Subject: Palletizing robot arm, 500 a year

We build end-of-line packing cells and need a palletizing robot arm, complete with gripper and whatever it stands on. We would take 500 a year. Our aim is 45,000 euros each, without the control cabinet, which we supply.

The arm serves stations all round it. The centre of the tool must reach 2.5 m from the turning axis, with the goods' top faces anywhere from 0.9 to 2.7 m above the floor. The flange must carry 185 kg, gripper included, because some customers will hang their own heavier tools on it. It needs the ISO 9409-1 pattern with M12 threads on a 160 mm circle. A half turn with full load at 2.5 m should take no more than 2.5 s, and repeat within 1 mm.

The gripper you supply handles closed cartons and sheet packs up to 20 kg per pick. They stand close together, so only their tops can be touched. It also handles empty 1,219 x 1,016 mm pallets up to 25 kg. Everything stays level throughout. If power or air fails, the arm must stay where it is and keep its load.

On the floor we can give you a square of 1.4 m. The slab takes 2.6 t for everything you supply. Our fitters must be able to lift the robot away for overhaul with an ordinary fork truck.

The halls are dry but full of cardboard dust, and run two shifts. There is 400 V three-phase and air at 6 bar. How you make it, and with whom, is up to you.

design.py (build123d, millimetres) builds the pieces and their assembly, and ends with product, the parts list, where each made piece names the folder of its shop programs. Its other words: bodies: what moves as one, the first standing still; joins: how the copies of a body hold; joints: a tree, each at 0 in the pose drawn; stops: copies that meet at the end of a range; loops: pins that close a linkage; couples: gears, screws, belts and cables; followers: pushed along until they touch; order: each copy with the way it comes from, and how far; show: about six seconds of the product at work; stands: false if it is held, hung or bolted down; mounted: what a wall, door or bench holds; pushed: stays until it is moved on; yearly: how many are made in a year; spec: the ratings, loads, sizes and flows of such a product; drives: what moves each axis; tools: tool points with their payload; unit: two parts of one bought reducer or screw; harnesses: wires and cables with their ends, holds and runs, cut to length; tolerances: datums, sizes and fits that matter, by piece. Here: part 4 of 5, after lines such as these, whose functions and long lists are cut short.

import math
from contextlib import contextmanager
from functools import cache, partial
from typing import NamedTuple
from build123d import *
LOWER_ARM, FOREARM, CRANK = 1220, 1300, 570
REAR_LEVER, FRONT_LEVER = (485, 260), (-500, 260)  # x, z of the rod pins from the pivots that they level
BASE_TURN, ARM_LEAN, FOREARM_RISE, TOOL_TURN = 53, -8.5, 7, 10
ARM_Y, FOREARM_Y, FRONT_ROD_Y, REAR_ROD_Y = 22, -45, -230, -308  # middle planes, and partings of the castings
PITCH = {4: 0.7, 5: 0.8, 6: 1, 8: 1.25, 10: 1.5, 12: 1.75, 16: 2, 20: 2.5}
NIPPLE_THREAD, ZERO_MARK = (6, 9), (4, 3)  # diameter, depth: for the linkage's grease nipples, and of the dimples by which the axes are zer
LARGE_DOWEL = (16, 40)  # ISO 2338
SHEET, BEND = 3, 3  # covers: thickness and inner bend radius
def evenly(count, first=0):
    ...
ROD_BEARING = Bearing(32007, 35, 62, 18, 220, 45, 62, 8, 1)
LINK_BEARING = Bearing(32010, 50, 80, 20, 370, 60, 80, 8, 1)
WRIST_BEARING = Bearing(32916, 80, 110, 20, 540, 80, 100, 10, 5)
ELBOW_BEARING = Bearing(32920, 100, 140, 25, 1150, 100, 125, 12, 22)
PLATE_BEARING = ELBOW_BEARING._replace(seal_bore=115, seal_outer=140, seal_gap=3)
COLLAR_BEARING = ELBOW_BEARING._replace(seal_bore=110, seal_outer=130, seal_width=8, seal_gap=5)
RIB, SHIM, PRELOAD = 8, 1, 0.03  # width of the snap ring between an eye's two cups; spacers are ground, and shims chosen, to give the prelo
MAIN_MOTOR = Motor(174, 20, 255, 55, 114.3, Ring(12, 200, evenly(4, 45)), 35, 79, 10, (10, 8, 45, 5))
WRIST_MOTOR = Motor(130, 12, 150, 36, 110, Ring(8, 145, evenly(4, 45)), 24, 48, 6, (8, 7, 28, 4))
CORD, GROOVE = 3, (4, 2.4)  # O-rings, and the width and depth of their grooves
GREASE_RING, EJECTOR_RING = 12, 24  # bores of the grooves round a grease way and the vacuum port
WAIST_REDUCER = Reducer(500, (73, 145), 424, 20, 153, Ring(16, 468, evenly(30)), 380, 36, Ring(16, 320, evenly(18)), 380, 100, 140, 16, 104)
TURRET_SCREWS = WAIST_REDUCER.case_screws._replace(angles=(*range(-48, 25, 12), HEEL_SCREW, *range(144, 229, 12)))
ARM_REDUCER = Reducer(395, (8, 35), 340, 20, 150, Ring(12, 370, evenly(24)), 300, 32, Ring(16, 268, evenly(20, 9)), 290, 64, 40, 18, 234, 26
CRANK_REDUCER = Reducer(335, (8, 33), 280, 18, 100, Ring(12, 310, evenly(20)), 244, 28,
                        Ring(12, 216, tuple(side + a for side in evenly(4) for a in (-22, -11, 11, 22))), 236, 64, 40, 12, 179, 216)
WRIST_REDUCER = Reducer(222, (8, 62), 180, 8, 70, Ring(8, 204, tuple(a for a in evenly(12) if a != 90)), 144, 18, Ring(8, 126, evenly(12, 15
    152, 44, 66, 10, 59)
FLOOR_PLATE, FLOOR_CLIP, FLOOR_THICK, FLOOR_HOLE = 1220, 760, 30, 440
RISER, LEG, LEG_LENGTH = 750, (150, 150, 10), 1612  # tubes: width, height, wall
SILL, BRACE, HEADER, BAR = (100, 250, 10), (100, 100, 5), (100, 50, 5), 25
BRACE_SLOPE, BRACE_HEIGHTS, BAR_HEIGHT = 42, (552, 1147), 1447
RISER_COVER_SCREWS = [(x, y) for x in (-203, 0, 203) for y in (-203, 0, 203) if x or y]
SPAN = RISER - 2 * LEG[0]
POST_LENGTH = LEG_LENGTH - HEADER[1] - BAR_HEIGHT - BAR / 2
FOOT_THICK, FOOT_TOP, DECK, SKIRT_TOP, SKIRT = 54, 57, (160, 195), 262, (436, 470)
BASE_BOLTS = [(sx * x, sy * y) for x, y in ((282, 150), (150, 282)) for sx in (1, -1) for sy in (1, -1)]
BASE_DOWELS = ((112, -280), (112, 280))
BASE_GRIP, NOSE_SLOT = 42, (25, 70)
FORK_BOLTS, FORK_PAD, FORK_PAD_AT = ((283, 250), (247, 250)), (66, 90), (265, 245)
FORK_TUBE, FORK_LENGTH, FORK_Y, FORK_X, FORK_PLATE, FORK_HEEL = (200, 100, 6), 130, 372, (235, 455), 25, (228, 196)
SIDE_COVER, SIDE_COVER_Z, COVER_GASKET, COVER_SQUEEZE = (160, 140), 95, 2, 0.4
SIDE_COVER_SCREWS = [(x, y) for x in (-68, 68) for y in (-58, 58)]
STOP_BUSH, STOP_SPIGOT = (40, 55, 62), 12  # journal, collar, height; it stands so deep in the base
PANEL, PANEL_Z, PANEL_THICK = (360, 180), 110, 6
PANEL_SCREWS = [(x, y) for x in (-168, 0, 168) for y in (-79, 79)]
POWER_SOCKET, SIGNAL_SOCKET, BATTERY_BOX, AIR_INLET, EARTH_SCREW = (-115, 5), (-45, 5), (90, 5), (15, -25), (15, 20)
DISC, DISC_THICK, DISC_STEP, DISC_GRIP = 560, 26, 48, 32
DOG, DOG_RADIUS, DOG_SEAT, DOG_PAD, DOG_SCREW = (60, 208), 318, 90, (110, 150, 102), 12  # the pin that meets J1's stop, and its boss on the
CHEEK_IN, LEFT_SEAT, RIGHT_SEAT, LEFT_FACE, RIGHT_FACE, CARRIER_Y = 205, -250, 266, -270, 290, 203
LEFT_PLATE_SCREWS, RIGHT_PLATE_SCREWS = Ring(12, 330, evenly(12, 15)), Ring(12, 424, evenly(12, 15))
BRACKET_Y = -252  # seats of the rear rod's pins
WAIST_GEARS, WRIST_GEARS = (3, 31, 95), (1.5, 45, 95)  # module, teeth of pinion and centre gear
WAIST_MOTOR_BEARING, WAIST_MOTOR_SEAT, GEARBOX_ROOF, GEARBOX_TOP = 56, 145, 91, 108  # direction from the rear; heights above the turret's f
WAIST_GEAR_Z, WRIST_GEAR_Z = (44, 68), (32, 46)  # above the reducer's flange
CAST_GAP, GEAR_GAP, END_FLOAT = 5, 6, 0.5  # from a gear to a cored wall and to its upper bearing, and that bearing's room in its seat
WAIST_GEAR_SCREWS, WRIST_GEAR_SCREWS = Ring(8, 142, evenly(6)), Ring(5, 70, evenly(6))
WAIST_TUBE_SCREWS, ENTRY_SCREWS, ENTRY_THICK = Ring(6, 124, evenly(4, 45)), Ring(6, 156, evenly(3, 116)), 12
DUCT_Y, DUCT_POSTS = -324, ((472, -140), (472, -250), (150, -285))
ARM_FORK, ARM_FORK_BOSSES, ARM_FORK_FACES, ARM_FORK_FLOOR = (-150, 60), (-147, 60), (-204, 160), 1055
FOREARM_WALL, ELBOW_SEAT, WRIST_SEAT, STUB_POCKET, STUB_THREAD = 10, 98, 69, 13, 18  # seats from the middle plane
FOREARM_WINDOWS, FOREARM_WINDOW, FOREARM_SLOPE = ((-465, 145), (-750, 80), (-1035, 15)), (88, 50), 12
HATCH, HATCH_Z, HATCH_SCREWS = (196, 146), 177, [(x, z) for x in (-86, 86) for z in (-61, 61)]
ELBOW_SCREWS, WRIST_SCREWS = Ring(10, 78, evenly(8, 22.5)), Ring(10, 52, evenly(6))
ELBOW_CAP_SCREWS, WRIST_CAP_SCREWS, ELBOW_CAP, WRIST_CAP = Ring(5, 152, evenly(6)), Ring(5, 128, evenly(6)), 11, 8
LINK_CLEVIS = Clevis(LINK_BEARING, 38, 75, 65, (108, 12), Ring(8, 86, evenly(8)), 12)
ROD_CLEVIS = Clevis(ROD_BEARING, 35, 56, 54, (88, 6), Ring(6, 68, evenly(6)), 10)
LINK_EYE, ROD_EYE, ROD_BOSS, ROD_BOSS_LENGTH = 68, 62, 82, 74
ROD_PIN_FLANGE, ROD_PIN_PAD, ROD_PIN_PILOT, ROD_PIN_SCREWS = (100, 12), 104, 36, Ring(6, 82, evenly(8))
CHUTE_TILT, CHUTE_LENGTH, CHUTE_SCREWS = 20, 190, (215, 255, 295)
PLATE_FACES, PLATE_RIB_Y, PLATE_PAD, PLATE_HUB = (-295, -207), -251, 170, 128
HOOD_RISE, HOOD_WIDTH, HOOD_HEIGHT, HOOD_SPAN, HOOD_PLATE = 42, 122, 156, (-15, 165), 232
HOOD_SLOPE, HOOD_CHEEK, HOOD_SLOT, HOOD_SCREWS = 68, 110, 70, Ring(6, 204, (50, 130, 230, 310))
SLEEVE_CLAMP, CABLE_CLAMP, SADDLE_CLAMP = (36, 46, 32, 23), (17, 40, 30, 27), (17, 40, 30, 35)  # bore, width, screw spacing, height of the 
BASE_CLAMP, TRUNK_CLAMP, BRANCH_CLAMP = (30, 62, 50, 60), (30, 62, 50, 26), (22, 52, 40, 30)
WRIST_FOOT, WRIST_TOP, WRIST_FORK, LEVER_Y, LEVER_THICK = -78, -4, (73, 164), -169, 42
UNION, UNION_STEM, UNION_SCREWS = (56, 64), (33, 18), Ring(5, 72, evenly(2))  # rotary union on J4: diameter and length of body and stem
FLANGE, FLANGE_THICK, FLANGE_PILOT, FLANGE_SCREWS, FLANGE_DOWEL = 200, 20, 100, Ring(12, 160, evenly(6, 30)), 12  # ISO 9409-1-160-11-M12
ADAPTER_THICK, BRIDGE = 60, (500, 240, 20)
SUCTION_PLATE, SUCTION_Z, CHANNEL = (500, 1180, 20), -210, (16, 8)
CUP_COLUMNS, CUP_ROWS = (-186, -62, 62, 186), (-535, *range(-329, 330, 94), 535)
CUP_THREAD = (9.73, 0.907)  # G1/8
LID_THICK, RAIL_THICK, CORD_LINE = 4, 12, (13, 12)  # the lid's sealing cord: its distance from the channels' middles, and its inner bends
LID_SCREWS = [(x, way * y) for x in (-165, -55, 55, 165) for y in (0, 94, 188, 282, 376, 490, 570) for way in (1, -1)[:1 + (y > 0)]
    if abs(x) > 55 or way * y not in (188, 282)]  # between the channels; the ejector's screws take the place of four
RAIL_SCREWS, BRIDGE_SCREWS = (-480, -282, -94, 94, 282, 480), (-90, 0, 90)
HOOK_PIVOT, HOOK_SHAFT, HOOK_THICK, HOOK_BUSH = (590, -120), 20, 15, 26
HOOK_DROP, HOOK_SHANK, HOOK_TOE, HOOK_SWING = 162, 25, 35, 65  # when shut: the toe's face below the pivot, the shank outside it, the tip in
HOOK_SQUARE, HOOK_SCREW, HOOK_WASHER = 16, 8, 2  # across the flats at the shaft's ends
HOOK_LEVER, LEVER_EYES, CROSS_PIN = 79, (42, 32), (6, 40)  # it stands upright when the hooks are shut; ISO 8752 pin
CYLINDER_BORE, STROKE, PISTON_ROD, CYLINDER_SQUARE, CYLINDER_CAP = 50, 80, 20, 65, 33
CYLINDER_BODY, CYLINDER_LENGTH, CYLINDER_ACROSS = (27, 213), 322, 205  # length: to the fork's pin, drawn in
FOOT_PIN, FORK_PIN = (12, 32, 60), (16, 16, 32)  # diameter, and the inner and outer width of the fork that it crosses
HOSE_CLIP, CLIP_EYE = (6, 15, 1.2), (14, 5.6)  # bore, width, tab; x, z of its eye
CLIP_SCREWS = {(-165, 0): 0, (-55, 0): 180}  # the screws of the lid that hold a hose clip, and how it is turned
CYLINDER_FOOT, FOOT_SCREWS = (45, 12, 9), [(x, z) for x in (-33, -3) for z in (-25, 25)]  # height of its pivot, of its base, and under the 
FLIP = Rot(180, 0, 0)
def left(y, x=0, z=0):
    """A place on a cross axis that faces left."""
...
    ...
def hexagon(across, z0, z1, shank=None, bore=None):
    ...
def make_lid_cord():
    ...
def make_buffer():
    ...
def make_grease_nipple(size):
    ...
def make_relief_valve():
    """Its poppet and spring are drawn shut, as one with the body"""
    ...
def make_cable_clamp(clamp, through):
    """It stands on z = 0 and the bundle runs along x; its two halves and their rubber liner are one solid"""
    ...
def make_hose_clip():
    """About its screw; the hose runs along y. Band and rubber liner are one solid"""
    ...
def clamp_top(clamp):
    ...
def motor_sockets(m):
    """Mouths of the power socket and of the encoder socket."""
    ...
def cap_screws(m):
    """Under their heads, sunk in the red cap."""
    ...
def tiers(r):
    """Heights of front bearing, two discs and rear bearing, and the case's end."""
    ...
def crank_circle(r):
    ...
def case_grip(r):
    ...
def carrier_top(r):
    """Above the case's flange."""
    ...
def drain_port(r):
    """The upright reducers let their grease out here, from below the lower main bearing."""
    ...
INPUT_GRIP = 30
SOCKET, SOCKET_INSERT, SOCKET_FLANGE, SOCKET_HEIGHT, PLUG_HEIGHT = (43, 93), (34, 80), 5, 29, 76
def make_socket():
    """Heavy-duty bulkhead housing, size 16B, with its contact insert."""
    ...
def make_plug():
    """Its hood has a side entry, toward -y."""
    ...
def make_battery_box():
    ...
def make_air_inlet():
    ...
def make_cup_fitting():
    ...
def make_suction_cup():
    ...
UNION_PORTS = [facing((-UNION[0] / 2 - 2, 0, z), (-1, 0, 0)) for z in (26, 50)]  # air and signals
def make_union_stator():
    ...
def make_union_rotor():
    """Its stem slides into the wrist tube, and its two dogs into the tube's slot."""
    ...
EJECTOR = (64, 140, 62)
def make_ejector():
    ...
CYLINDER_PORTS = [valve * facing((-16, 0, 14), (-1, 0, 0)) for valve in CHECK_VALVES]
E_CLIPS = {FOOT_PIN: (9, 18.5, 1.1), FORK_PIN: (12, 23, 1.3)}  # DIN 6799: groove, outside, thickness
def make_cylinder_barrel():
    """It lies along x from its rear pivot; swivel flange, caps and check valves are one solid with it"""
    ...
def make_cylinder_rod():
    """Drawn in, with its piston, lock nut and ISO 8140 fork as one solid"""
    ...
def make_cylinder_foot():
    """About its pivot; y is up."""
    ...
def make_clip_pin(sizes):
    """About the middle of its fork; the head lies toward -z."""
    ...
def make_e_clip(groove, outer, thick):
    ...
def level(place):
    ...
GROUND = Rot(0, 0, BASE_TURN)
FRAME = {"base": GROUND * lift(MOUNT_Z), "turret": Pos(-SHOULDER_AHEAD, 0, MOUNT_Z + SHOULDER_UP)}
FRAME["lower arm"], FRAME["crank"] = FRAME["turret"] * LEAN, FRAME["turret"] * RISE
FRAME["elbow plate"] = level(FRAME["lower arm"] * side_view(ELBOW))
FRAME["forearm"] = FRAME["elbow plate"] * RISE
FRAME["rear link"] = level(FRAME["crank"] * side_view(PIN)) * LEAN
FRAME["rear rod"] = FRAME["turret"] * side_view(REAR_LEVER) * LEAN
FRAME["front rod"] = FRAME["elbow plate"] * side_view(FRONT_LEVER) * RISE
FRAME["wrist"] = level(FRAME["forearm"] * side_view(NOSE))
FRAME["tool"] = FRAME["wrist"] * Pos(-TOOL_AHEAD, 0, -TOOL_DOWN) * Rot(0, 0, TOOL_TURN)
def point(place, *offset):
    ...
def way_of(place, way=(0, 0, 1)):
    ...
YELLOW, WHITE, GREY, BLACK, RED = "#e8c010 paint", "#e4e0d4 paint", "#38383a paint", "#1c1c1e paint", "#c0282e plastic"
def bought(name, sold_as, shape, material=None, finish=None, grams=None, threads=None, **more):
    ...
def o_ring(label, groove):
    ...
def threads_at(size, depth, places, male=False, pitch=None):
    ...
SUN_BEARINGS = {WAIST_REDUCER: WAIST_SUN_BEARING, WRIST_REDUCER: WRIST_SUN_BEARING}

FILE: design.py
for label, (module, *teeth), shapes, weights in (("Waist", WAIST_GEARS, (make_waist_pinion, make_waist_gear), (2000, 9850)),
        ("Wrist", WRIST_GEARS, (make_wrist_pinion, make_wrist_gear), (630, 1440))):
    for part, kind, count, shape, grams in zip(("pinion", "gear"), ("input gear", "centre gear"), teeth, shapes, weights):
        bought(f"{label} {part}", f"{kind} for the hollow cycloidal reducer, module {module}, {count} teeth, case-hardened 60 HRC, ground to ISO 1328 grade 5",
            shape, "case-hardening steel 16MnCr5", "ground steel", grams)
o_ring("Grease way", GREASE_RING)
o_ring("Ejector", EJECTOR_RING)
bought("Lid cord", f"O-ring cord {CORD} mm, NBR 50 Shore A, vulcanised into a ring 9.28 m round", make_lid_cord, "rubber NBR", "black rubber", 80)

bought("Anchor stud", "bonded anchor stud M20, the part above the floor", partial(turned, (0, 0), (10, 0), (10, 75, 1.5), (0, 75)), "bolt steel 23MnB4",
    "zinc steel", 180, threads_at(20, 75, [lift(75)], male=True))
bought("Anchor washer", "ISO7089 M20", partial(tube, 21, 37, 0, 3))
bought("Anchor nut", "ISO4032 M20", lambda: hexagon(30, 0, 18, bore=tube(0, 20, 0, 18)))
bought("Levelling screw", "ISO4017 M20x60", lambda: hexagon(30, 0, 12.5, tube(0, 20, -60, 0)))
bought("Hook bush", "flanged sintered bush ISO 2795, 20 x 26 x 15", partial(turned, (10, -RAIL_THICK), (HOOK_BUSH / 2 + 0.025, -RAIL_THICK, 0.5),
    (HOOK_BUSH / 2 + 0.025, 0), (16, 0), (16, 3), (10, 3, 0.5)), "sintered bronze", "bronze", 28)
LOCK_WASHER, WIDE_WASHER = 0.7, 1.6
bought("Wide washer", "large washer ISO 7093 M6, 6.4 x 18 x 1.6", partial(tube, 6.4, 18, 0, WIDE_WASHER), "steel DC01", "zinc steel", 3)
bought("Earth lock washer", "serrated lock washer DIN 6798 A 6.4", partial(tube, 6.4, 11, 0, LOCK_WASHER), "spring steel", "zinc steel", 0.3)
bought("Earth screw", "ISO4762 M6x8", partial(make_screw, 6, 8), finish="zinc steel")
for name, (diameter, length) in (("Dowel", (FLANGE_DOWEL, 30)), ("Large dowel", LARGE_DOWEL)):
    bought(name, f"ISO2338 {diameter}x{length}", partial(turned, (0, 0), (diameter / 2, 0, 0.5), (diameter / 2, length, 0.5), (0, length)))
bought("Hook washer", "large washer ISO 7093 M8, 8.4 x 24 x 2", partial(tube, 8.4, 24, 0, HOOK_WASHER), "steel DC01", "zinc steel", 6)
bought("Cross pin", "slotted spring pin ISO 8752 {} x {}, heavy duty, 26 kN".format(*CROSS_PIN), partial(turned, (1.8, -CROSS_PIN[1]),
    (CROSS_PIN[0] / 2, -CROSS_PIN[1], 0.6), (CROSS_PIN[0] / 2, 0, 0.6), (1.8, 0)), "spring steel", "blackened steel", 5)
bought("Standoff", "hexagon standoff M6 x 70, male and female", lambda: hexagon(10, 0, 70, tube(0, 6, -10, 0), tube(0, 6, 56, 70)),
    "free-cutting steel 11SMnPb30", "zinc steel", 46,
       threads_at(6, 10, [Location()], male=True) + threads_at(6, 14, [lift(70)]))
bought("Buffer", "polyurethane stop buffer 46 x 21 on a steel plate with M10 stud", make_buffer, None, "black plastic", 70,
    threads_at(10, 12, [Location()], male=True))
for name, size in (("Grease nipple", 8), ("Pivot nipple", NIPPLE_THREAD[0])):
    bought(name, f"grease nipple DIN 71412 A M{size} x {PITCH[size]}", partial(make_grease_nipple, size), "free-cutting steel 11SMnPb30", "zinc steel", size - 1,
        threads_at(size, 7, [Location()], male=True))
bought("Relief valve", "grease relief valve M6 x 1, taper thread, opens at 0.1 to 0.35 bar", make_relief_valve, "free-cutting steel 11SMnPb30", "zinc steel", 3,
    threads_at(NIPPLE_THREAD[0], 7, [Location()], male=True))
bought("Grease plug", "hexagon screw plug M8, with thread sealant", lambda: hexagon(10, 0, 5, tube(0, 8, -7, 0)), "free-cutting steel 11SMnPb30",
    "blackened steel", 6, threads_at(8, 7, [Location()], male=True))
for name, clamp, through in (("Sleeve clamp", SLEEVE_CLAMP, False), ("Cable clamp", CABLE_CLAMP, False), ("Saddle clamp", SADDLE_CLAMP, True),
        ("Base clamp", BASE_CLAMP, False), ("Trunk clamp", TRUNK_CLAMP, True), ("Branch clamp", BRANCH_CLAMP, True)):
    bought(name, f"split cable clamp {clamp[0]} mm, " + ("through holes" if through else "M5 inserts"), partial(make_cable_clamp, clamp, through), "PA6",
        "black plastic", 50,
           None if through else threads_at(5, 10, clamp_screws(clamp, FLIP)))
bought("Hose clip", "rubber-lined P-clip DIN 3016, 6 x 15, for M6", make_hose_clip, "steel DC01", "zinc steel", 6)
CONNECTOR = "heavy-duty connector set 16B: bulkhead housing with locking lever, hood with side entry, modular crimp inserts"
bought("Socket", CONNECTOR, make_socket, "aluminium A380", "grey paint", 110)
bought("Socket insert", CONNECTOR, lambda: prism(centred(*SOCKET_INSERT, 3), -12, 20), "PC", "grey plastic", 70)
bought("Plug", CONNECTOR, make_plug, "aluminium A380", GREY, 260)
bought("Battery box", "panel battery box with four D cells, a 1 A fuse and a Micro-Fit socket, 6 V", make_battery_box, "ABS", "black plastic", 720)
bought("Air inlet", "bulkhead hose fitting G1/8", make_air_inlet, "brass C360", "nickel", 35, threads_at(CUP_THREAD[0], 14, [Location()], True, CUP_THREAD[1]))
CUP = "bellows suction cup 40 mm, 1.5 folds, NBR, 42 N, on a G1/8 fitting with flow limiter"
bought("Cup fitting", CUP, make_cup_fitting, "brass C360", "nickel", 12, threads_at(CUP_THREAD[0], 7.5, [FLIP], True, CUP_THREAD[1]))
bought("Suction cup", CUP, make_suction_cup, "rubber NBR", "black rubber", 7)
bought("Ejector", "vacuum ejector 6 bar with vacuum switch, check valve and 24 V 4 W valves for suction (open without current), blow-off and hooks", make_ejector,
    "aluminium 6061-T6", "aluminium", 1100)
SWIVEL = "rotary union with slip ring: one air passage for 8 mm hose, 10 bar, six rings of 2 A, M12 socket on the stator, lead and hose on the rotor"
bought("Union stator", SWIVEL, make_union_stator, "aluminium 6061-T6", "aluminium", 380)
bought("Union rotor", SWIVEL, make_union_rotor, "stainless steel 304", "stainless steel", 280)
AIR_CYLINDER = f"ISO 15552 air cylinder {CYLINDER_BORE} x {STROKE}, 1178 N at 6 bar, with swivel flange, rod fork and two pilot-operated check valves"
bought("Cylinder barrel", AIR_CYLINDER, make_cylinder_barrel, "aluminium 6061-T6", "aluminium", 1400)
bought("Cylinder rod", AIR_CYLINDER, make_cylinder_rod, "steel C45", "chrome", 870)
bought("Cylinder foot", "clevis foot for ISO 15552 cylinders, size 50", make_cylinder_foot, "aluminium A380", "aluminium", 160)
for label, sizes in (("Foot", FOOT_PIN), ("Fork", FORK_PIN)):
    bought(f"{label} pin", f"headed clevis pin {sizes[0]} mm, grooved for an E-clip, grip {sizes[2]}", partial(make_clip_pin, sizes), "steel C45", "zinc steel", 65)
    bought(f"{label} pin clip", f"DIN6799 {E_CLIPS[sizes][0]}", partial(make_e_clip, *E_CLIPS[sizes]))

# ======================================================================= Copies, in the order in which they are fitted
PLACE, BODIES, JOINS, ORDER = {}, {name: [] for name in FRAME}, [], []
benches = [ORDER]


def copies(piece, body, *places):
    """Numbers new copies of a piece, and gives their names."""
    first = sum(name.rpartition("-")[0] == piece for name in PLACE) + 1
    names = [f"{piece}-{first + k}" for k in range(len(places))]
    PLACE.update(zip(names, places))
    BODIES.setdefault(body, []).extend(names)
    return names


def step(names, way, travel):
    benches[-1].append({"put": names, "from": list(way), "travel": travel})
    return names


def fit(piece, body, *places, way=(0, 0, 1), travel=60, pressed_in=None):
    """Puts copies in place, coming along their own axis."""
    names = step(copies(piece, body, *places), way_of(places[0], way), travel)
    JOINS.extend([name, pressed_in, "press"] for name in names if pressed_in)
    return names[0]


def screws(size, length, body, places, clear=5, aside=None):
    """Class 12.9, set with thread locker. Under an overhang they are brought in from aside."""
    piece = f"Screw M{size}x{length}"
    bought(piece, f"ISO4762 M{size}x{length}", partial(make_screw, size, length), finish="blackened steel")
    if aside:
        benches[-1].append({"put": copies(piece, body, *places), "path": [way_of(places[0], (0, 0, length + clear)), aside]})
    else:
        fit(piece, body, *places, travel=length + clear)


@contextmanager
def bench(name, way=None, travel=None, path=None):
    """What is fitted within is built aside, and then put in place as one."""
    benches.append([])
    yield
    steps = benches.pop()
    benches[-1].append({"group": name, "steps": steps})
    benches[-1].append({"put": ["@" + name], **({"path": path} if path else {"from": list(way), "travel": travel})})


def weld(name, *others):
    JOINS.extend([name, other, "weld"] for other in others)  # MAG fillet welds


def fit_bearing(label, place, housing, outer_body, inner_body):
    cup, _ = step(copies(f"{label} bearing cup", outer_body, place) + copies(f"{label} bearing cone", inner_body, place), way_of(place), 70)
    JOINS.append([cup, housing, "press"])


def fit_eye(label, bearing, middle, nipple, housing, outer_body, inner_body, sealed=(True, True), seal=None):
    """Two bearings back to back on the snap ring in the middle of an eye, the spacer between their cones, and their seals."""
    inlet = Plane(middle).to_local_coords(PLACE[nipple].position)
    ring = fit(f"{seal or label} snap ring", outer_body, middle * Rot(0, 0, math.degrees(math.atan2(inlet.Y, inlet.X))))
    JOINS.append([ring, housing, "snap"])
    for side, has_seal in zip((middle, middle * FLIP), sealed):
        if side is not middle:
            fit(f"{seal or label} spacer", inner_body, side)
        fit_bearing(label, side * lift(RIB / 2), housing, outer_body, inner_body)
        if has_seal:
            fit(f"{seal or label} seal", outer_body, side * lift(seal_face(bearing) + bearing.seal_width) * FLIP, way=(0, 0, -1), pressed_in=housing)


def fit_clevis_pin(label, clevis, middle, body):
    fit(f"{label} pin", body, middle, travel=150)
    screws(clevis.screws.size, 25 if clevis is LINK_CLEVIS else 16, body, around(clevis.screws, middle * lift(clevis.left + clevis.flange[1])))
    fit(f"{label} sleeve", body, middle, way=(0, 0, -1), travel=45)
    screws(clevis.end_thread, 30, body, [middle * FLIP * lift(clevis.right)])


def fit_rod_pin(seat, body):
    fit("Rod pin", body, seat)
    screws(ROD_PIN_SCREWS.size, 16, body, around(ROD_PIN_SCREWS, seat * lift(ROD_PIN_GRIP)))


def close_rod_boss(seat, body, rod, rod_body):
    end = seat * lift(ROD_RIB + RIB / 2 + ROD_BEARING.width)
    fit("End washer", body, end)
    screws(10, 25, body, [end * lift(END_WASHER[2])])
    fit("Rod cap", rod_body, seat * lift(ROD_PIN_FLANGE[1] + 2 + ROD_BOSS_LENGTH), pressed_in=rod)


def fit_stub(piece, side, seat, end, ring):
    length = end - seat + STUB_POCKET + STUB_THREAD - 3
    fit(piece, "forearm", side, travel=length + 10)
    screws(ring.size, length, "forearm", around(ring, side * lift(end)))


def set_reducer(axis, r, case_body, case, carrier_body, carrier, way):
    """It comes along its axis, with the O-rings stuck in their grooves by grease."""
    z = tiers(r)
    with bench(f"{axis} reducer", way_of(case, (0, 0, way)), r.length + 40):
        # Discs and eccentrics move within the unit; they are listed with its carrier
        step(copies(f"{axis} reducer case", case_body, case) + copies(f"{axis} reducer bearing", case_body, case * lift(z[0]),
            case * lift(z[3] + 1)) + copies(f"{axis} reducer seal", case_body, case * lift(8))
             + copies(f"{axis} reducer carrier", carrier_body, carrier) + copies(f"{axis} reducer disc", carrier_body, carrier,
             carrier * Rot(0, 0, 180) * lift(z[2] - z[1]))
             + copies(f"{axis} reducer eccentric", carrier_body, *around(crank_circle(r), carrier)), way_of(case), 10)
        fit(f"{axis} case O-ring", case_body, case * lift(r.flange[1]), travel=r.length)
        fit(f"{axis} carrier O-ring", carrier_body, carrier * FLIP)
        if r.grease_circle:
            fit("Grease way O-ring", carrier_body, *grease_ports(r, carrier * FLIP))


def fit_reducer(axis, r, case_body, case, carrier_body, carrier):
    """The reducer goes into its housing, and its case is screwed down."""
    set_reducer(axis, r, case_body, case, carrier_body, carrier, -1)
    size = r.case_screws.size
    screws(size, 5 * int((case_grip(r) + 1.9 * size) / 5), case_body, [place * FLIP
        for place in around(r.case_screws, case * lift(r.flange[1] - case_grip(r)))])


def fit_centre_gear(axis, label, r, foot, housing_body, carrier_body, gear_z, gear_screws, length, side=-1):
    """Its bearings are pressed on the sleeve, and slide into their seats by hand."""
    body, bearing = f"{axis} centre gear", SUN_BEARINGS[r]
    with bench(body, (0, 0, side), 140):
        sleeve = fit(f"{axis} reducer input gear", body, foot)
        fit(f"{label} gear", body, foot)
        screws(gear_screws.size, length, body, around(gear_screws, foot * lift(gear_grip(gear_z, gear_screws))))
        for z, way, seat_body in ((gear_z[1] + GEAR_GAP, 1, housing_body), (carrier_top(r) - bearing[2], -1, carrier_body)):
            inner, _ = step(copies(f"{axis} gear bearing inner ring", body, foot * lift(z)) + copies(f"{axis} gear bearing outer ring", seat_body,
                foot * lift(z)), (0, 0, way), 30)
            JOINS.append([inner, sleeve, "press"])


def fit_motor(axis, label, m, body, place, shaft, gear, washer_name=None):
    """The gear is keyed and screwed to the shaft on the bench."""
    rotor, end = f"{axis} rotor", shaft * lift(-m.shaft_length) * FLIP
    with bench(f"{axis} motor", way_of(place), 300):
        step([name for part in ("case", "stator", "brake", "encoder", "cap")
            for name in copies(f"{label} {part}", body, place)] + copies(f"{label} seal", body, place * lift(1) * FLIP)
             + copies(f"{label} screw", body, *[place * screw for screw in cap_screws(m)])
             + copies(f"{label} bearing", body, place * lift(2), place * lift(m.length - 12)) + copies(f"{label} rotor", rotor, shaft), way_of(place), 10)
        fit(f"{label} O-ring", body, place * FLIP, travel=100)
        fit(f"{label} key", rotor, shaft, way=(1, 0, 0), travel=15)
        fit(gear, rotor, shaft, way=(0, 0, -1), travel=80)
        if washer_name:
            fit(washer_name, rotor, end * lift(0.5))
            length, thick = (25, END_WASHER[2]) if m is MAIN_MOTOR else (20, SMALL_WASHER[2])
            screws(m.end_thread, length, rotor, [end * lift(0.5 + thick)])
        else:
            screws(m.end_thread, INPUT_GRIP + 20, rotor, [end * lift(INPUT_GRIP)])
    screws(m.screws.size, 40 if m is MAIN_MOTOR else 25, body, around(m.screws, place * lift(m.flange)))


def fit_grease_ports(body, inlet, outlet):
    fit("Grease nipple", body, inlet)
    fit("Grease plug", body, outlet)


def fit_earth_screw(place):
    fit("Earth lock washer", "base", place, travel=20)
    return fit("Earth screw", "base", place * lift(LOCK_WASHER), travel=20)


def fit_nipples(body, nipples, outlets):
    for place, _ in outlets:
        fit("Relief valve", body, FRAME[body] * place, travel=20)
    return [fit("Pivot nipple", body, FRAME[body] * place, travel=20) for place, _ in nipples]


HOLDS = {}


def hold(label, name, clamp):
    HOLDS[label] = {"by": name, "at": point(PLACE[name], 0, 0, clamp[3]), "along": way_of(PLACE[name], (1, 0, 0))}


def fit_clamp_on_sheet(piece, clamp, body, place, label, way=(0, 0, 1), thick=SHEET):
    hold(label, fit(piece, body, place, way=way, travel=120), clamp)
    screws(5, 10 if thick == SHEET else 12, body, clamp_screws(clamp, place * FLIP * lift(thick)))


def fit_clamp_on_pad(piece, clamp, body, place, label):
    hold(label, fit(piece, body, place, travel=110), clamp)
    screws(5, clamp_top(clamp) + 10, body, clamp_screws(clamp, place * lift(clamp_top(clamp))))


# ---- Riser
on_floor = GROUND * lift(FLOOR_THICK)
floor_plate = fit("Floor plate", "base", GROUND)
corner = (RISER - LEG[0]) / 2
legs = step(copies("Leg", "base", *[on_floor * Rot(0, 0, a) * Pos(corner, corner, LEG_LENGTH / 2) for a in evenly(4)]), (0, 0, 1), 50)
for k, a in enumerate(evenly(4)):
    face, beside = on_floor * Rot(0, 0, a) * Pos(corner, 0), (legs[k], legs[k - 1])
    weld(legs[k], floor_plate)
    across = lambda z: face * lift(z) * Rot(90, 180, 0)
    weld(fit("Sill", "base", across(SILL[1] / 2), way=(-1, 0, 0), travel=160), floor_plate, *beside)
    for z, rise in zip(BRACE_HEIGHTS, (-1, 1) if k % 2 else (1,)):
        weld(fit("Brace", "base", face * lift(z) * Rot(0, 0, 90 * rise) * Rot(0, 90 - BRACE_SLOPE, 180), way=(0, rise, 0), travel=160), *beside)
    bar = fit("Cross bar", "base", across(BAR_HEIGHT) * Pos((BAR - HEADER[0]) / 2 + 10, 0), way=(-1, 0, 0), travel=160)
    header = fit("Header", "base", across(LEG_LENGTH - HEADER[1] / 2), way=(-1, 0, 0), travel=160)
    weld(bar, *beside)
    weld(header, *beside)
    weld(fit("Post", "base", face * Pos((HEADER[0] - BAR) / 2 - 10, 0, BAR_HEIGHT + (BAR + POST_LENGTH) / 2), way=(1, 0, 0)), bar, header)
weld(fit("Top plate", "base", on_floor * lift(LEG_LENGTH)), *legs, *[name for name in PLACE if name.startswith("Header")])
fit("Large dowel", "base", *[FRAME["base"] * Pos(x, y, -LARGE_DOWEL[1] / 2) for x, y in BASE_DOWELS], pressed_in="Top plate-1")
fit("Levelling screw", "base", *[GROUND * place * lift(60) for place in JACK_PLACES])
for piece, z in (("Anchor stud", 0), ("Anchor washer", FLOOR_THICK), ("Anchor nut", FLOOR_THICK + 3)):
    fit(piece, "base", *[GROUND * place * lift(z) for place in ANCHOR_PLACES])

# ---- Waist: reducer and centre gear go on the base, and the turret is lowered on to them; the whole is forked on to the riser's dowels
base, turret = FRAME["base"], FRAME["turret"]
waist, deck, stopper = turret * WAIST, base * lift(DECK[1]), base * STOPPER
entry = waist * lift(GEARBOX_TOP)
with bench("waist", (0, 0, 1), 60):
    fit("Base", "base", base)
    set_reducer("J1", WAIST_REDUCER, "turret", level(deck), "base", deck, 1)
    screws(16, 60, "base", around(WAIST_REDUCER.carrier_screws, base * lift(DECK[0]) * FLIP))
    fit("Waist tube", "base", deck, way=(0, 0, -1), travel=460)
    screws(6, 20, "base", around(WAIST_TUBE_SCREWS, deck * FLIP * lift(TUBE_FLANGE)))
    fit_centre_gear("J1", "Waist", WAIST_REDUCER, waist * Rot(0, 0, WAIST_MOTOR_BEARING), "turret", "base", WAIST_GEAR_Z, WAIST_GEAR_SCREWS, 25, 1)
    with bench("turret", (0, 0, 1), 130):
        turret_1 = fit("Turret", "turret", turret)
        fit("Stop dog", "turret", turret * DOG_PLACE, travel=DOG_SEAT + 10)
        screws(DOG_SCREW, 30, "turret", [turret * DOG_BOSS_TOP])
    screws(TURRET_SCREWS.size, 60, "turret", around(TURRET_SCREWS, waist * lift(DISC_GRIP)))
    fit("Stop lever", "J1 stop", stopper * lift(LEVER_PLAY / 3))
    fit("Stop bush", "base", stopper)
    screws(20, 100, "base", [stopper * lift(STOP_BUSH[2])])
    base_earth = fit_earth_screw(base * EARTH_PLACE * lift(-EARTH_WALL) * FLIP)
    fit_earth_screw(base * EARTH_PLACE)  # for the bond to the cell
    for sx, sy in CORNERS:
        with bench(f"fork pocket {CORNERS.index((sx, sy)) + 1}", way_of(base, (0, sy, 0)), 120):
            lying = Location(Plane((0, 0, FOOT_TOP + FORK_PLATE * (sx != sy)), (sx, 0, 0), (0, 0, sx * sy)))
            fork_plate = fit("Rear fork plate" if sx > 0 else "Front fork plate", "base", base * lying)
            weld(fit("Fork pocket", "base", base * Location(Plane((sx * FORK_X[sx > 0], sy * FORK_Y, FOOT_TOP + FORK_PLATE + FORK_TUBE[1] / 2), (0, 1, 0),
                (1, 0, 0))), way=(0, 1, 0)), fork_plate)
        screws(16, 50, "base", [base * Pos(sx * x, sy * y, FOOT_TOP + FORK_PLATE) for x, y in FORK_BOLTS], FORK_TUBE[1] + 5, way_of(base, (0, 300 * sy, 0)))
for x, y in BASE_BOLTS:
    outward = (-300, 0, 0) if -x > abs(y) else (0, math.copysign(300, y), 0)
    screws(20, 75, "base", [base * Pos(x, y, BASE_GRIP)], FOOT_TOP + FORK_PLATE - BASE_GRIP + 20, way_of(base, outward))
under_top = on_floor * lift(LEG_LENGTH) * FLIP
benches[-1].append({"put": copies("Riser cover", "base", under_top), "path": [[0, 0, -SPAN], way_of(on_floor, (-RISER, 0, 0))]})  # in under the front cross bar
screws(6, 12, "base", [under_top * Pos(x, y, SHEET) for x, y in RISER_COVER_SCREWS], SPAN, way_of(on_floor, (-RISER, 0, 0)))
fit("J1 tube seal", "turret", entry * lift(-1) * FLIP, way=(0, 0, -1), pressed_in=turret_1)
fit("Cable entry", "turret", entry)
fit("Wide washer", "turret", *around(ENTRY_SCREWS, entry * lift(ENTRY_THICK)), travel=20)
screws(6, 25, "turret", around(ENTRY_SCREWS, entry * lift(ENTRY_THICK + WIDE_WASHER)))
fit_clamp_on_pad("Trunk clamp", TRUNK_CLAMP, "turret", turret * LUG_CLAMP, "turret")
fit_clamp_on_pad("Branch clamp", BRANCH_CLAMP, "turret", turret * ROOF_CLAMP, "gear case")
fit_clamp_on_pad("Saddle clamp", SADDLE_CLAMP, "turret", turret * CHEEK_CLAMP, "right cheek")
fit_grease_ports("turret", turret * WAIST_GREASE, level(deck) * drain_port(WAIST_REDUCER))
fit("Grease plug", "turret", turret * WAIST_VENT)
for places in (FRONT_BUFFERS, [REAR_BUFFER], [CRANK_BUFFER], [LUG_BUFFER]):
    fit("Buffer", "turret", *[turret * place for place in places], travel=20)
MOTORS = {"J1": turret * WAIST_MOTOR * Rot(0, 0, 90), "J2": turret * right(RIGHT_FACE) * Rot(0, 0, 180), "J3": turret * left(LEFT_FACE),
    "J4": FRAME["wrist"] * WRIST_MOTOR_PLACE * Rot(0, 0, -90)}
fit_motor("J1", "Main motor", MAIN_MOTOR, "turret", MOTORS["J1"], turret * WAIST_MOTOR, "Waist pinion", "End washer")

# ---- Shoulder: crank and lower arm are lowered between the cheeks with their reducers
crank, arm, forearm = FRAME["crank"], FRAME["lower arm"], FRAME["forearm"]

elbow_left, elbow_right = forearm * left(FOREARM_Y), forearm * right(FOREARM_Y)
with bench("crank", (0, 0, 1), 600):
    fit("Crank", "crank", crank)
    fit_reducer("J3", CRANK_REDUCER, "crank", crank * right(-CARRIER_Y), "turret", turret * right(-CARRIER_Y))
with bench("lower arm", (0, 0, 1), 600):
    arm_1 = fit("Lower arm", "lower arm", arm)
    fit_reducer("J2", ARM_REDUCER, "lower arm", arm * left(CARRIER_Y), "turret", turret * left(CARRIER_Y))
    for places in (ARM_BUFFERS[:2], ARM_BUFFERS[2:]):
        fit("Buffer", "lower arm", *[arm * place for place in places], travel=40)
    fit_nipples("lower arm", ARM_NIPPLES, ARM_OUTLETS)
    for side, cup, seal, bearing in zip((elbow_left, elbow_right), (LEFT_CUP, RIGHT_CUP), ("Collar seal", "Elbow seal"), FORK_BEARINGS):
        fit(seal, "lower arm", side * lift(cup - bearing.seal_gap - bearing.seal_width), pressed_in=arm_1)
        if bearing is COLLAR_BEARING:
            fit("Elbow collar", "forearm", side, way=(0, 0, -1), travel=30)
        fit_bearing("Elbow", side * lift(cup), arm_1, "lower arm", "forearm")
for axis, label, r, place, sizes, ring, length in (("J2", "Right", ARM_REDUCER, turret * right(RIGHT_FACE), RIGHT_PLATE, RIGHT_PLATE_SCREWS, 110),
        ("J3", "Left", CRANK_REDUCER, turret * left(LEFT_FACE), LEFT_PLATE, LEFT_PLATE_SCREWS, 90)):
    fit(f"{label} motor plate", "turret", place, travel=90)
    fit("Large dowel", "turret", *around(plate_dowels(ring), place * lift(-PLATE_STEP - 1 - LARGE_DOWEL[1])), pressed_in=turret_1)
    screws(ring.size, 30, "turret", around(ring, place * lift(PLATE_GRIP - sizes[2])))
    screws(r.carrier_screws.size, length, "turret", around(r.carrier_screws, place))
    fit_grease_ports("turret", *grease_ports(r, place))
    fit_motor(axis, "Main motor", MAIN_MOTOR, "turret", MOTORS[axis], place, f"{axis} reducer input gear")

# ---- Elbow: the left stack is clamped first; the shim on the right is then chosen to preload the fork's two bearings
elbow_plate = FRAME["elbow plate"]
step(copies("Forearm", "forearm", forearm), way_of(arm), 300)
fit("Plate seal", "lower arm", arm * left(ARM_FORK_FACES[0] + 1, *ELBOW) * FLIP, way=(0, 0, -1), pressed_in=arm_1)
fit("Elbow spacer", "forearm", elbow_left)
with bench("elbow plate", (0, -1, 0), 60):
    plate_1 = fit("Elbow plate", "elbow plate", elbow_plate)
    nipple, = fit_nipples("elbow plate", PLATE_NIPPLES, PLATE_OUTLETS)
    fit_eye("Elbow", PLATE_BEARING, elbow_plate * left(PLATE_RIB_Y), nipple, plate_1, "elbow plate", "forearm", seal="Plate")
fit_stub("Elbow shaft", elbow_left, ELBOW_SEAT, ELBOW_SHAFT_END, ELBOW_SCREWS)
fit("Elbow shim", "forearm", elbow_right * lift(RIGHT_CUP + ELBOW_BEARING.width))
fit_stub("Elbow stub", elbow_right, ELBOW_SEAT, ELBOW_STUB_END, ELBOW_SCREWS)
fit("Elbow cap", "lower arm", arm * ELBOW_CAP_PLACE)
screws(ELBOW_CAP_SCREWS.size, 20, "lower arm", around(ELBOW_CAP_SCREWS, arm * ELBOW_CAP_PLACE * lift(ELBOW_CAP)))

# ---- Rear link and rear rod
link_ends = [(FRAME[body] * left(FOREARM_Y, *PIN), body) for body in ("crank", "forearm")]
with bench("rear link", way_of(forearm, (1, 0, 0)), 160):
    link_1 = fit("Rear link", "rear link", FRAME["rear link"])
    for (middle, body), nipple in zip(link_ends, fit_nipples("rear link", LINK_NIPPLES, LINK_OUTLETS)):
        fit_eye("Link", LINK_BEARING, middle, nipple, link_1, "rear link", body)
for middle, body in link_ends:
    fit_clevis_pin("Link", LINK_CLEVIS, middle, body)
rod_seats = [(FRAME[body] * left(BRACKET_Y, *REAR_LEVER), body) for body in ("turret", "elbow plate")]
for seat, body in rod_seats:
    fit_rod_pin(seat, body)
with bench("rear rod", (0, -1, 0), 80):
    rod_1 = fit("Rear rod", "rear rod", FRAME["rear rod"])
    for (seat, body), nipple in zip(rod_seats, fit_nipples("rear rod", REAR_ROD_NIPPLES, REAR_ROD_OUTLETS)):
        fit_eye("Rod", ROD_BEARING, seat * lift(ROD_RIB), nipple, rod_1, "rear rod", body, (False, True))
for seat, body in rod_seats:
    close_rod_boss(seat, body, rod_1, "rear rod")

# ---- Wrist: built on the bench with the front rod, then pinned to forearm and elbow plate
wrist, tool, union = FRAME["wrist"], FRAME["tool"], FRAME["wrist"] * UNION_PLACE
root, lever_seat = elbow_plate * left(FRONT_ROD_Y, *FRONT_LEVER), wrist * left(LEVER_Y, *FRONT_LEVER)
nose_sides = (forearm * left(FOREARM_Y, *NOSE), forearm * right(FOREARM_Y, *NOSE))
with bench("wrist", way_of(forearm, (-1, 0, 0)), 170):
    housing_1 = fit("Wrist housing", "wrist", wrist)
    fit_centre_gear("J4", "Wrist", WRIST_REDUCER, wrist * WRIST * Rot(0, 0, 90), "wrist", "tool", WRIST_GEAR_Z, WRIST_GEAR_SCREWS, 16)
    fit_reducer("J4", WRIST_REDUCER, "wrist", level(tool) * lift(FLANGE_THICK), "tool", tool * lift(FLANGE_THICK))
    with bench("tool flange", (0, 0, -1), 180):
        flange_1 = fit("Tool flange", "tool", tool)
        fit("Wrist tube", "tool", tool, pressed_in=flange_1)
        fit("Dowel", "tool", tool * DOWEL_PLACE * lift(-15), way=(0, 0, -1), pressed_in=flange_1)
    screws(8, 25, "tool", around(WRIST_REDUCER.carrier_screws, tool * lift(FLANGE_SUNK) * FLIP))
    fit("J4 tube seal", "wrist", union * lift(-1) * FLIP, way=(0, 0, -1), pressed_in=housing_1)
    step(copies("Union stator", "wrist", union) + copies("Union rotor", "tool", union * Rot(0, 0, TOOL_TURN)), (0, 0, 1), 40)
    screws(UNION_SCREWS.size, 16, "wrist", around(UNION_SCREWS, union * lift(6)))
    fit_grease_ports("wrist", wrist * WRIST_GREASE, level(tool) * lift(FLANGE_THICK) * drain_port(WRIST_REDUCER))
    fit("Grease plug", "wrist", wrist * WRIST_VENT)
    fit_nipples("wrist", WRIST_NIPPLES, WRIST_OUTLETS)
    fit_motor("J4", "Wrist motor", WRIST_MOTOR, "wrist", MOTORS["J4"], wrist * WRIST_MOTOR_PLACE * Rot(0, 0, 90), "Wrist pinion", "Pinion washer")
    fit_clamp_on_pad("Saddle clamp", SADDLE_CLAMP, "wrist", wrist * WRIST_CLAMP, "wrist")
    for side in nose_sides:
        fit("Wrist seal", "wrist", side * lift(WRIST_CUP - WRIST_BEARING.seal_gap - WRIST_BEARING.seal_width), pressed_in=housing_1)
        fit_bearing("Wrist", side * lift(WRIST_CUP), housing_1, "wrist", "forearm")
    fit_rod_pin(lever_seat, "wrist")
    with bench("front rod", (0, -1, 0), 80):
        rod_2 = fit("Front rod", "front rod", FRAME["front rod"])
        root_nipple, wrist_nipple = fit_nipples("front rod", FRONT_ROD_NIPPLES, FRONT_ROD_OUTLETS)
        fit_eye("Rod", ROD_BEARING, root, root_nipple, rod_2, "front rod", "elbow plate")
        fit_eye("Rod", ROD_BEARING, lever_seat * lift(ROD_RIB), wrist_nipple, rod_2, "front rod", "wrist", (False, True))
    close_rod_boss(lever_seat, "wrist", rod_2, "front rod")
for side, face in zip(nose_sides, WRIST_FACES):
    fit("Wrist shim", "forearm", side * lift(WRIST_CUP + WRIST_BEARING.width))
    fit_stub("Wrist stub", side, WRIST_SEAT, WRIST_STUB_END, WRIST_SCREWS)
    fit("Wrist cap", "wrist", wrist * face)
    screws(WRIST_CAP_SCREWS.size, 16, "wrist", around(WRIST_CAP_SCREWS, wrist * face * lift(WRIST_CAP)))
fit_clevis_pin("Root", ROD_CLEVIS, root, "elbow plate")

# ---- Gripper
adapter_1 = fit("Adapter", "tool", tool, way=(0, 0, -1))
fit("Dowel", "tool", *around(BRIDGE_DOWELS, tool * lift(-ADAPTER_THICK - 15)), way=(0, 0, -1), pressed_in=adapter_1)
fit("Bridge", "tool", tool * lift(BRIDGE_Z), way=(0, 0, -1))
screws(12, 100, "tool", around(FLANGE_SCREWS, tool * lift(BRIDGE_Z) * FLIP))
cups = [tool * Pos(x, y, SUCTION_Z) for x in CUP_COLUMNS for y in CUP_ROWS]
on_lid = tool * lift(LID_Z + LID_THICK)
with bench("suction plate", (0, 0, -1), 60):
    fit("Suction plate", "tool", tool * lift(SUCTION_Z))
    step(copies("Cup fitting", "tool", *cups) + copies("Suction cup", "tool", *cups), (0, 0, -1), 20)
    fit("Lid cord", "tool", tool * lift(LID_Z))
    fit("Lid", "tool", tool * lift(LID_Z))
    fit("Hose clip", "tool", *[on_lid * Pos(at) * Rot(0, 0, turned) for at, turned in CLIP_SCREWS.items()])
    screws(6, 16, "tool", [on_lid * Pos(*at, HOSE_CLIP[2] * (at in CLIP_SCREWS)) for at in LID_SCREWS])
    fit("Ejector O-ring", "tool", on_lid * Pos(EJECTOR_AT) * FLIP, way=(0, 0, -1))
    fit("Ejector", "tool", on_lid * Pos(EJECTOR_AT))
    screws(6, 20, "tool", [on_lid * Pos(x, y, 4) for x, y in EJECTOR_SCREWS])
    rail_planes = [tool * side for side in RAIL_PLANES]
    for side in rail_planes:
        inside = side * lift(SUCTION_PLATE[0] / 2)
        rail = fit("Rail", "tool", inside)
        screws(8, 30, "tool", [inside * Pos(x, y, RAIL_THICK) for x, y in RAIL_HOLES[:len(RAIL_SCREWS)]])
        fit("Hook bush", "tool", *[inside * Pos(x, y, RAIL_THICK) for x, y in HOOK_PIVOTS], pressed_in=rail)
    HOOK_ENDS = dict(zip(("far", "near"), rail_planes))
    for end, side in HOOK_ENDS.items():
        body, shaft, foot = f"{end} hooks", side * Pos(HOOK_PIVOT) * Rot(0, 0, HOOK_SWING - 90), side * FOOT_PLACE
        lever = fit("Hook lever", body, shaft * lift(CYLINDER_ACROSS - HOOK_THICK / 2), way=(0, 1, 0))
        hook_shaft = fit("Hook shaft", body, shaft, travel=580)
        JOINS.append([fit("Cross pin", body, shaft * cross_hole(CROSS_PIN[1], CYLINDER_ACROSS), pressed_in=lever), hook_shaft, "press"])
        for way, outward in ((1, shaft), (-1, shaft * FLIP)):
            fit("Hook", body, shaft * lift(way * (HOOK_OUT + HOOK_THICK / 2) - HOOK_THICK / 2), way=(0, 0, way))
            fit("Hook washer", body, outward * lift(HOOK_OUT + HOOK_THICK))
            screws(HOOK_SCREW, 20, body, [outward * lift(HOOK_OUT + HOOK_THICK + HOOK_WASHER)])
        fit("Cylinder foot", "tool", foot, way=(0, 1, 0))
        screws(FOOT_THREAD[0], 25, "tool", foot_screws(foot, CYLINDER_FOOT[2]))
        cylinder = foot * Rot(0, 0, CYLINDER_SLOPE)
        step(copies("Cylinder barrel", f"{end} hook cylinder", cylinder) + copies("Cylinder rod", f"{end} hook rod", cylinder), way_of(cylinder, (0, 1, 0)), 80)
        for label, sizes, pin_body, place in (("Foot", FOOT_PIN, "cylinder", cylinder), ("Fork", FORK_PIN, "rod", cylinder * Pos(CYLINDER_LENGTH, 0))):
            pin = fit(f"{label} pin", f"{end} hook {pin_body}", place, way=(0, 0, -1), travel=70)
            JOINS.append([fit(f"{label} pin clip", f"{end} hook {pin_body}", place * lift(sizes[2] / 2) * Rot(0, 0, -90), way=(-1, 0, 0), travel=30), pin, "snap"])
for side in rail_planes:
    screws(8, 30, "tool", [side * Pos(x, y, SUCTION_PLATE[0] / 2 + RAIL_THICK) for x, y in RAIL_HOLES[len(RAIL_SCREWS):]])

# ---- The harness is laid; then the covers go on, each with the clamps that it carries, and the connector panel
BEFORE_HARNESS = ORDER[-1]["put"][-1]
duct, rod, hood, hatch = turret * right(DUCT_Y), FRAME["rear rod"], elbow_plate * HOOD_PLACE, forearm * HATCH_PLACE
nose_clamp = copies("Cable clamp", "forearm", forearm * NOSE_CLAMP * FLIP)  # shut round the bundle, it is led in by the foremost window
hold("nose", *nose_clamp, CABLE_CLAMP)
window = Vector(FOREARM_WINDOWS[-1][0], FOREARM_Y + clamp_top(CABLE_CLAMP) / 2, FOREARM_WINDOWS[-1][1]) - NOSE_CLAMP.position
ORDER.append({"put": nose_clamp, "path": [way_of(forearm, (0, window.Y, 0)), way_of(forearm, (window.X, 0, window.Z)),
    way_of(forearm * Rot(0, -FOREARM_SLOPE, 0), (0, 0, 150))]})
screws(5, 12, "forearm", clamp_screws(CABLE_CLAMP, forearm * NOSE_CLAMP * lift(NOSE_CLAMP_GRIP)))
fit("Standoff", "turret", *[turret * left(LEFT_SEAT - 1, *at) for at in DUCT_POSTS])
with bench("turret duct", (0, -1, 0), 90):
    fit("Turret duct", "turret", duct)
    fit("Duct bracket", "turret", duct * lift(-SHEET), way=(0, 0, -1))
    screws(5, 10, "turret", [duct * Pos(x, y, -SHEET) * FLIP for x, y in DUCT_SCREWS])
    fit_clamp_on_sheet("Sleeve clamp", SLEEVE_CLAMP, "turret", duct * lift(-SHEET) * DUCT_CLAMP, "duct")
    for label, place in DUCT_CLAMPS.items():
        fit_clamp_on_sheet("Cable clamp", CABLE_CLAMP, "turret", duct * place * lift(SHEET), label)
screws(6, 12, "turret", [turret * left(DUCT_Y, *at) for at in DUCT_POSTS])
fit("Rod cover", "rear rod", rod * COVER_PLACE, way=(0, 0, -1))
for name, end in (("lower chute", rod), ("upper chute", rod * lift(LOWER_ARM) * Rot(0, 180, 0))):
    with bench(name, (0, -1, 0), 60):
        fit("Cable chute", "rear rod", end * CHUTE_PLACE)
        fit_clamp_on_sheet("Sleeve clamp", SLEEVE_CLAMP, "rear rod", end * CHUTE_PLACE * CHUTE_CLAMP, name)
for places in (ROD_SIDE_SCREWS[:len(CHUTE_SCREWS)], ROD_SIDE_SCREWS[len(CHUTE_SCREWS):]):
    screws(5, 10, "rear rod", [rod * place * lift(SHEET) for place in places])
with bench("hood", path=[way_of(hood, (0, 0, 15)), way_of(hood, (-180, 0, 0))]):  # over the shaft's screw heads, with the harness in its slot
    hood_plate = fit("Hood plate", "elbow plate", hood)
    crown = hood * lift(HOOD_HEIGHT) * FLIP
    hood_1 = fit("Hood", "elbow plate", crown, way=(0, 0, -1))
    for y, way in ((-HOOD_WIDTH / 2, 1), (HOOD_WIDTH / 2 + SHEET, -1)):
        weld(fit("Hood cheek", "elbow plate", crown * left(y), way=(0, 0, way)), hood_1, hood_plate)
screws(6, 12, "elbow plate", around(HOOD_SCREWS, hood * lift(SHEET)))
fit_clamp_on_sheet("Sleeve clamp", SLEEVE_CLAMP, "elbow plate", crown * HOOD_CLAMP, "hood", way=(1, 0, 0))
with bench("hatch", (0, 1, 0), 80):
    fit("Hatch", "forearm", hatch)
    fit_clamp_on_sheet("Cable clamp", CABLE_CLAMP, "forearm", hatch * FLIP, "hatch")
screws(6, 12, "forearm", [hatch * Pos(x, y, SHEET) for x, y in HATCH_SCREWS])
side_cover, panel_back = (base * place * lift(COVER_GASKET - COVER_SQUEEZE) for place in (SIDE_PLACE, PANEL_PLACE))
fit("Side gasket", "base", base * SIDE_PLACE)
with bench("side cover", way_of(side_cover), 90):
    fit("Side cover", "base", side_cover)
    fit_clamp_on_sheet("Base clamp", BASE_CLAMP, "base", side_cover * FLIP, "side cover", thick=PANEL_THICK)
screws(6, 20, "base", [side_cover * Pos(x, y, PANEL_THICK) for x, y in SIDE_COVER_SCREWS])
panel = panel_back * lift(PANEL_THICK)
fit("Panel gasket", "base", base * PANEL_PLACE)
with bench("panel", way_of(panel), 90):
    fit("Connector panel", "base", panel_back)
    for at in (POWER_SOCKET, SIGNAL_SOCKET):
        step(copies("Socket", "base", panel * Pos(at)) + copies("Socket insert", "base", panel * Pos(at)), way_of(panel), 30)
    fit("Battery box", "base", panel * Pos(BATTERY_BOX), travel=80)
    screws(4, 10, "base", [panel * Pos(x, y, SOCKET_FLANGE) for x, y in PANEL_THREADS])
    fit("Air inlet", "base", panel * Pos(AIR_INLET))
    panel_earth = fit_earth_screw(panel_back * Pos(EARTH_SCREW) * FLIP)
screws(6, 20, "base", [panel * Pos(at) for at in PANEL_SCREWS])
fit("Plug", "base", panel * Pos(POWER_SOCKET), panel * Pos(SIGNAL_SOCKET))

# ======================================================================= Wiring
# The controller stands in a cabinet of its own, which is left out. It feeds the two sockets on the base:
#   motors    400 V three-phase from one servo amplifier channel each; J1 to J3 20 A (peak 60), J4 6 A (peak 24); power socket
#   brakes    90 V DC, 0.5 A each, from the brake outputs; the springs close them when the supply drops; power socket
#   encoders  5 V, 0.3 A each, and a serial pair to the servo card; 6 V from the battery box keeps their count; signal socket
#   gripper   24 V, 0.6 A: outputs for the suction (current shuts it), blow-off and hook valves (current must open the hooks), an input for the vacuum switch; signal socket; air at 6 bar.
#             The robot's screened lead and hose end in a plug and a fitting on the wrist; a rotary union takes them across J4.
#   earth     from the power socket to each motor, to the panel and to the base
# The amplifiers limit the motors' current; the other rails have fuses in the cabinet: brakes 3 A, encoders 2 A, gripper 1 A.
# The stop buttons on cabinet and pendant open two monitored contactors there, which cut motors and brakes.
def lead(frame, *points):
    """Points by which the fitter leads a run."""
    return [point(frame, *p) for p in points]


def end_at(copy, by, place, **more):
    return {"on": copy, "by": by, "at": point(place), "out": way_of(place), **more}


MOTOR_PLUGS = {"J1": ("Main motor", 1, (0, 0, -1)), "J2": ("Main motor", 2, (0.8, -0.6, 0)), "J3": ("Main motor", 3, (0.8, 0.6, 0)),
    "J4": ("Wrist motor", 1, (0, -1, 0))}  # angled, this way
ENCODER_CORES = (("5V", "red 0.5 mm2", 0.3), ("0V", "black 0.5 mm2", 0.3), ("RQ", "white", 0.02), ("XRQ", "blue", 0.02), ("6V", "orange", 0.01),
    ("0VB", "grey", 0.01))
GRIPPER_CORES = (("24V", "brown", 0.1), ("0V tool", "blue", 0.6), ("suction", "black", 0.17), ("hooks", "white", 0.17), ("vacuum", "grey", 0.01),
    ("blow-off", "pink", 0.17))
ejector = on_lid * Pos(EJECTOR_AT)
behind = lambda at, depth: panel * Pos(at) * FLIP * lift(depth)
ENDS = {
    "power": end_at("Socket-1", "heavy-duty", behind(POWER_SOCKET, 12), drawn="Socket insert-1", amps=40, mm2=6, keyed="coding pins"),
    "signal": end_at("Socket-2", "heavy-duty", behind(SIGNAL_SOCKET, 12), drawn="Socket insert-2", amps=10, mm2=2.5, keyed="coding pins"),
    "battery": end_at("Battery box-1", "Micro-Fit 2x4", behind(BATTERY_BOX, 56), row=way_of(panel, (0, 1, 0))),
    **{name: {"on": screw, "by": "ring M6", "at": point(PLACE[screw]), "out": out, "row": way_of(PLACE[screw])}
       for name, screw, out in (("earth", panel_earth, way_of(panel, (0, 1, 0))), ("base earth", base_earth, way_of(base, (-1, 0, 0))))},
    "air": end_at("Air inlet-1", "fitting", behind(AIR_INLET, 14)),
    "tool air": end_at("Union stator-1", "fitting", union * UNION_PORTS[0]),
    "tool": end_at("Union stator-1", "M12 8", union * UNION_PORTS[1], keyed="pins, where the encoder's plug has sockets"),
}
WIRES, CABLES = [["PE", f"power.{pin}", f"{end}.1", "6 mm2 green-yellow"] for pin, end in ((25, "earth"), (26, "base earth"))], []
for k, (axis, (label, number, leaves)) in enumerate(MOTOR_PLUGS.items()):
    main = label == "Main motor"
    power, encoder = (MOTORS[axis] * socket for socket in motor_sockets(MAIN_MOTOR if main else WRIST_MOTOR))
    ENDS[f"{axis} motor"] = end_at(f"{label} case-{number}", "M40 6" if main else "M23 6", power, exit=leaves)
    ENDS[f"{axis} encoder"] = end_at(f"{label} cap-{number}", "M12 8", encoder, exit=leaves)
    size, amps = ("6 mm2", 20) if main else ("1.5 mm2", 6)
    cores = [(f"{axis} U", size, "red", amps), (f"{axis} V", size, "white", amps), (f"{axis} W", size, "black", amps), ("PE", size, "green-yellow", 0),
             (f"{axis} brake +", "0.5 mm2", "brown", 0.5), (f"{axis} brake -", "0.5 mm2", "blue", 0.5)]
    WIRES += [[net, f"power.{6 * k + pin}", f"{axis} motor.{pin}", f"{size} {colour} torsion flex 600 V", amps]
        for pin, (net, size, colour, amps) in enumerate(cores, 1)]
    WIRES += [[f"{axis} {net}", f"battery.{2 * k + pin}", f"signal.{6 * k + 4 + pin}", f"0.25 mm2 {colour}", amps]
        for pin, (net, colour, amps) in enumerate(ENCODER_CORES[4:], 1)]
    CABLES.append({"kind": "6x0.25 screened robot cable, twisted pairs", "from": "signal", "to": f"{axis} encoder",
                   "cores": [[f"{axis} {net}", str(6 * k + pin), str(pin), colour, amps] for pin, (net, colour, amps) in enumerate(ENCODER_CORES, 1)]})


def gripper_cable(start, end, first_pin=0):
    return {"kind": "6x0.25 screened robot cable, 600 V", "from": start, "to": end,
            "cores": [[net, str(first_pin + pin), str(pin), colour, amps] for pin, (net, colour, amps) in enumerate(GRIPPER_CORES, 1)]}


CABLES += [gripper_cable("signal", "tool", 24), {"kind": "red PU hose", "d": 8, "from": "air", "to": "tool air"}]


def passing(frame, at, along, **more):
    return {"at": point(frame, *at), "along": way_of(frame, along), **more}


def covered(cover, *via):
    return {"via": list(via), "cover": cover}


HOLDS.update({"neck": passing(base, (240, 35, 95), (-0.8, 0.6, 0)), "left fork": passing(turret, (272, -150, -262), (0.15, -1, 0)),
              "J1 fork": passing(turret, (530, 305, -205), (0.9, -0.1, 0.4)), "J2 fork": passing(turret, (90, 410, -200), (-0.3, 0.8, 0.5)),
              "J3 fork": passing(turret, (85, -400, -205), (-0.25, -0.8, 0.5))})
for label, cover in (("duct", "turret duct"), ("duct foot", "turret duct"), ("left cheek", "turret duct"),
        *[(name, name) for name in ("lower chute", "upper chute", "hatch", "side cover")]):
    HOLDS[label]["after"] = "@" + cover
for label in ("nose", "hood"):
    HOLDS[label]["after"] = HOLDS[label]["by"]
SLEEVE = "grey conduit 29"

RUNS = [
    covered("ties", "power", 300, "neck"), covered("ties", "signal", 265, "neck"), ["air", 250, "neck"],
    ["power", 225, *lead(panel, (-70, 50, -60), (5, 62, -25)), "earth"], ["power", 420, *lead(base, (375, -60, 60), (350, 120, 85)), "base earth"],
    covered("ties", "signal", 245, *lead(panel, (25, 15, -120)), "battery"),
    # Across J1 the trunk hangs free from the side cover, up the axis and over to the right cheek. It is clamped untwisted at mid travel.
    # It has no sleeve or ties there, so that each wire and cable twists by itself: half a turn on the 0.7 m along the axis is 260 degrees a metre,
    # where the screened cables bear 300 and the torsion wires of 6 mm2 700.
    covered("sleeve", "neck", 345, "side cover"),
    ["side cover", 1560, *lead(base, (-120, 165, 45), (-95, 30, 5), (0, 0, 95), (0, 0, 200)),
        *lead(turret, (390, 5, -270), (390, 42, -80), (388, 55, 25), (364, 170, 120)), "turret"],
    covered("sleeve", "turret", 315, *lead(turret, (385, 305, -195)), "J1 fork", 190, "J1 motor"), ["J1 fork", 305, "J1 encoder"],
    covered("sleeve", "turret", 285, *lead(turret, (320, 300, -210)), "right cheek", 195, "J2 fork", 130, "J2 motor"), ["J2 fork", 240, "J2 encoder"],
    covered("sleeve", "turret", 410, *lead(turret, (338, 215, -185)), "gear case", 160, "left fork"),
    covered("sleeve", "left fork", 195, "left cheek", 195, *lead(turret, (125, -305, -260)), "J3 fork", 125, "J3 motor"), ["J3 fork", 230, "J3 encoder"],
    covered("sleeve", "left fork", 290, *lead(turret, (345, -262, -268)), "duct foot", 200, "duct"),
    covered(SLEEVE, "duct", 520, *lead(turret, (515, -470, 223)), "lower chute", 925, *lead(rod, (0, -353, 400), (0, -353, 820)), "upper chute", 570,
    *lead(elbow_plate, (372, -448, 269)), "hood"),
    covered("sleeve", "hood", 765, *lead(elbow_plate, (30, -400, 27), (0, -300, 0), (0, -110, 0), (110, -20, 70)), "hatch"),
    covered("sleeve", "hatch", 1120, *lead(forearm, (-300, -20, 175), (-700, -20, 90)), "nose", 405, *lead(forearm, (-FOREARM, FOREARM_Y, 0)), "wrist"),
    covered("sleeve", "wrist", 340, *lead(wrist, (-330, -40, 100)), "J4 motor"), ["wrist", 340, *lead(wrist, (-310, -45, 120)), "J4 encoder"],
    ["wrist", 255, *lead(wrist, (-280, -78, 26), (-322, -40, 23)), "tool air"], ["wrist", 285, *lead(wrist, (-315, -78, 44), (-358, -40, 46)), "tool"],
]
HARNESSES = [{"name": "Arm", "after": BEFORE_HARNESS, "ends": ENDS, "holds": HOLDS, "runs": RUNS, "wires": WIRES, "cables": CABLES}]

# From the union's rotor down the wrist tube to the ejector; all of it turns with the tool
outlet = PLACE["Union rotor-1"] * lift(TUBE_PROUD - UNION_STEM[1]) * FLIP
HARNESSES.append({
    "name": "Gripper", "after": BEFORE_HARNESS,
    "ends": {"union air": end_at("Union rotor-1", "mould", outlet * Pos(-7, 0)), "union": end_at("Union rotor-1", "mould", outlet * Pos(7, 0)),
             "ejector air": end_at("Ejector-1", "fitting", ejector * left(-EJECTOR[1] / 2, -14, 30)),
             "ejector": end_at("Ejector-1", "M12 8", ejector * left(-EJECTOR[1] / 2, 14, 30))},
    "runs": [["union air", 430, *lead(tool, (-7, 0, -60), (-14, 70, -150)), "ejector air"],
             ["union", 390, *lead(tool, (7, 0, -60), (14, 70, -150)), "ejector"]],
    "cables": [gripper_cable("union", "ejector"), {"kind": "PU hose", "d": 8, "from": "union air", "to": "ejector air"}]})

# Two hoses from the hook valve to each cylinder, laid on the bench; each of the long pair passes a clip on the lid
HOSE_HOLDS = {f"clip {k}": {"by": f"Hose clip-{k}", "at": point(PLACE[f"Hose clip-{k}"], CLIP_EYE[0], 0, CLIP_EYE[1]), "along": way_of(tool, (0, -1, 0))} for k in (1, 2)}
for k, (way, holds, routes) in enumerate(((1, {}, ([160], [265])), (-1, HOSE_HOLDS, ([280, "clip 1", 255], [230, "clip 2", 420]))), 1):
    barrel, ends, runs = f"Cylinder barrel-{k}", {}, []
    for port, along, mouth, route, past in zip(("in", "out"), (-58, -25)[::way], CYLINDER_PORTS, routes, ([], lead(PLACE[barrel], (45, 22, -75)))):
        ends[f"valve {port}"] = end_at("Ejector-1", "fitting", ejector * facing((way * EJECTOR[0] / 2, along, 45), (way, 0, 0)))
        ends[f"hooks {port}"] = end_at(barrel, "fitting", PLACE[barrel] * mouth)
        runs.append([f"valve {port}", *route, *past, f"hooks {port}"])
    HARNESSES.append({"name": f"Hook air {k}", "after": f"Fork pin clip-{k}", "ends": ends, "holds": holds, "runs": runs,
        "cables": [{"kind": "PU hose", "d": 6, "from": f"valve {port}", "to": f"hooks {port}"} for port in ("in", "out")]})
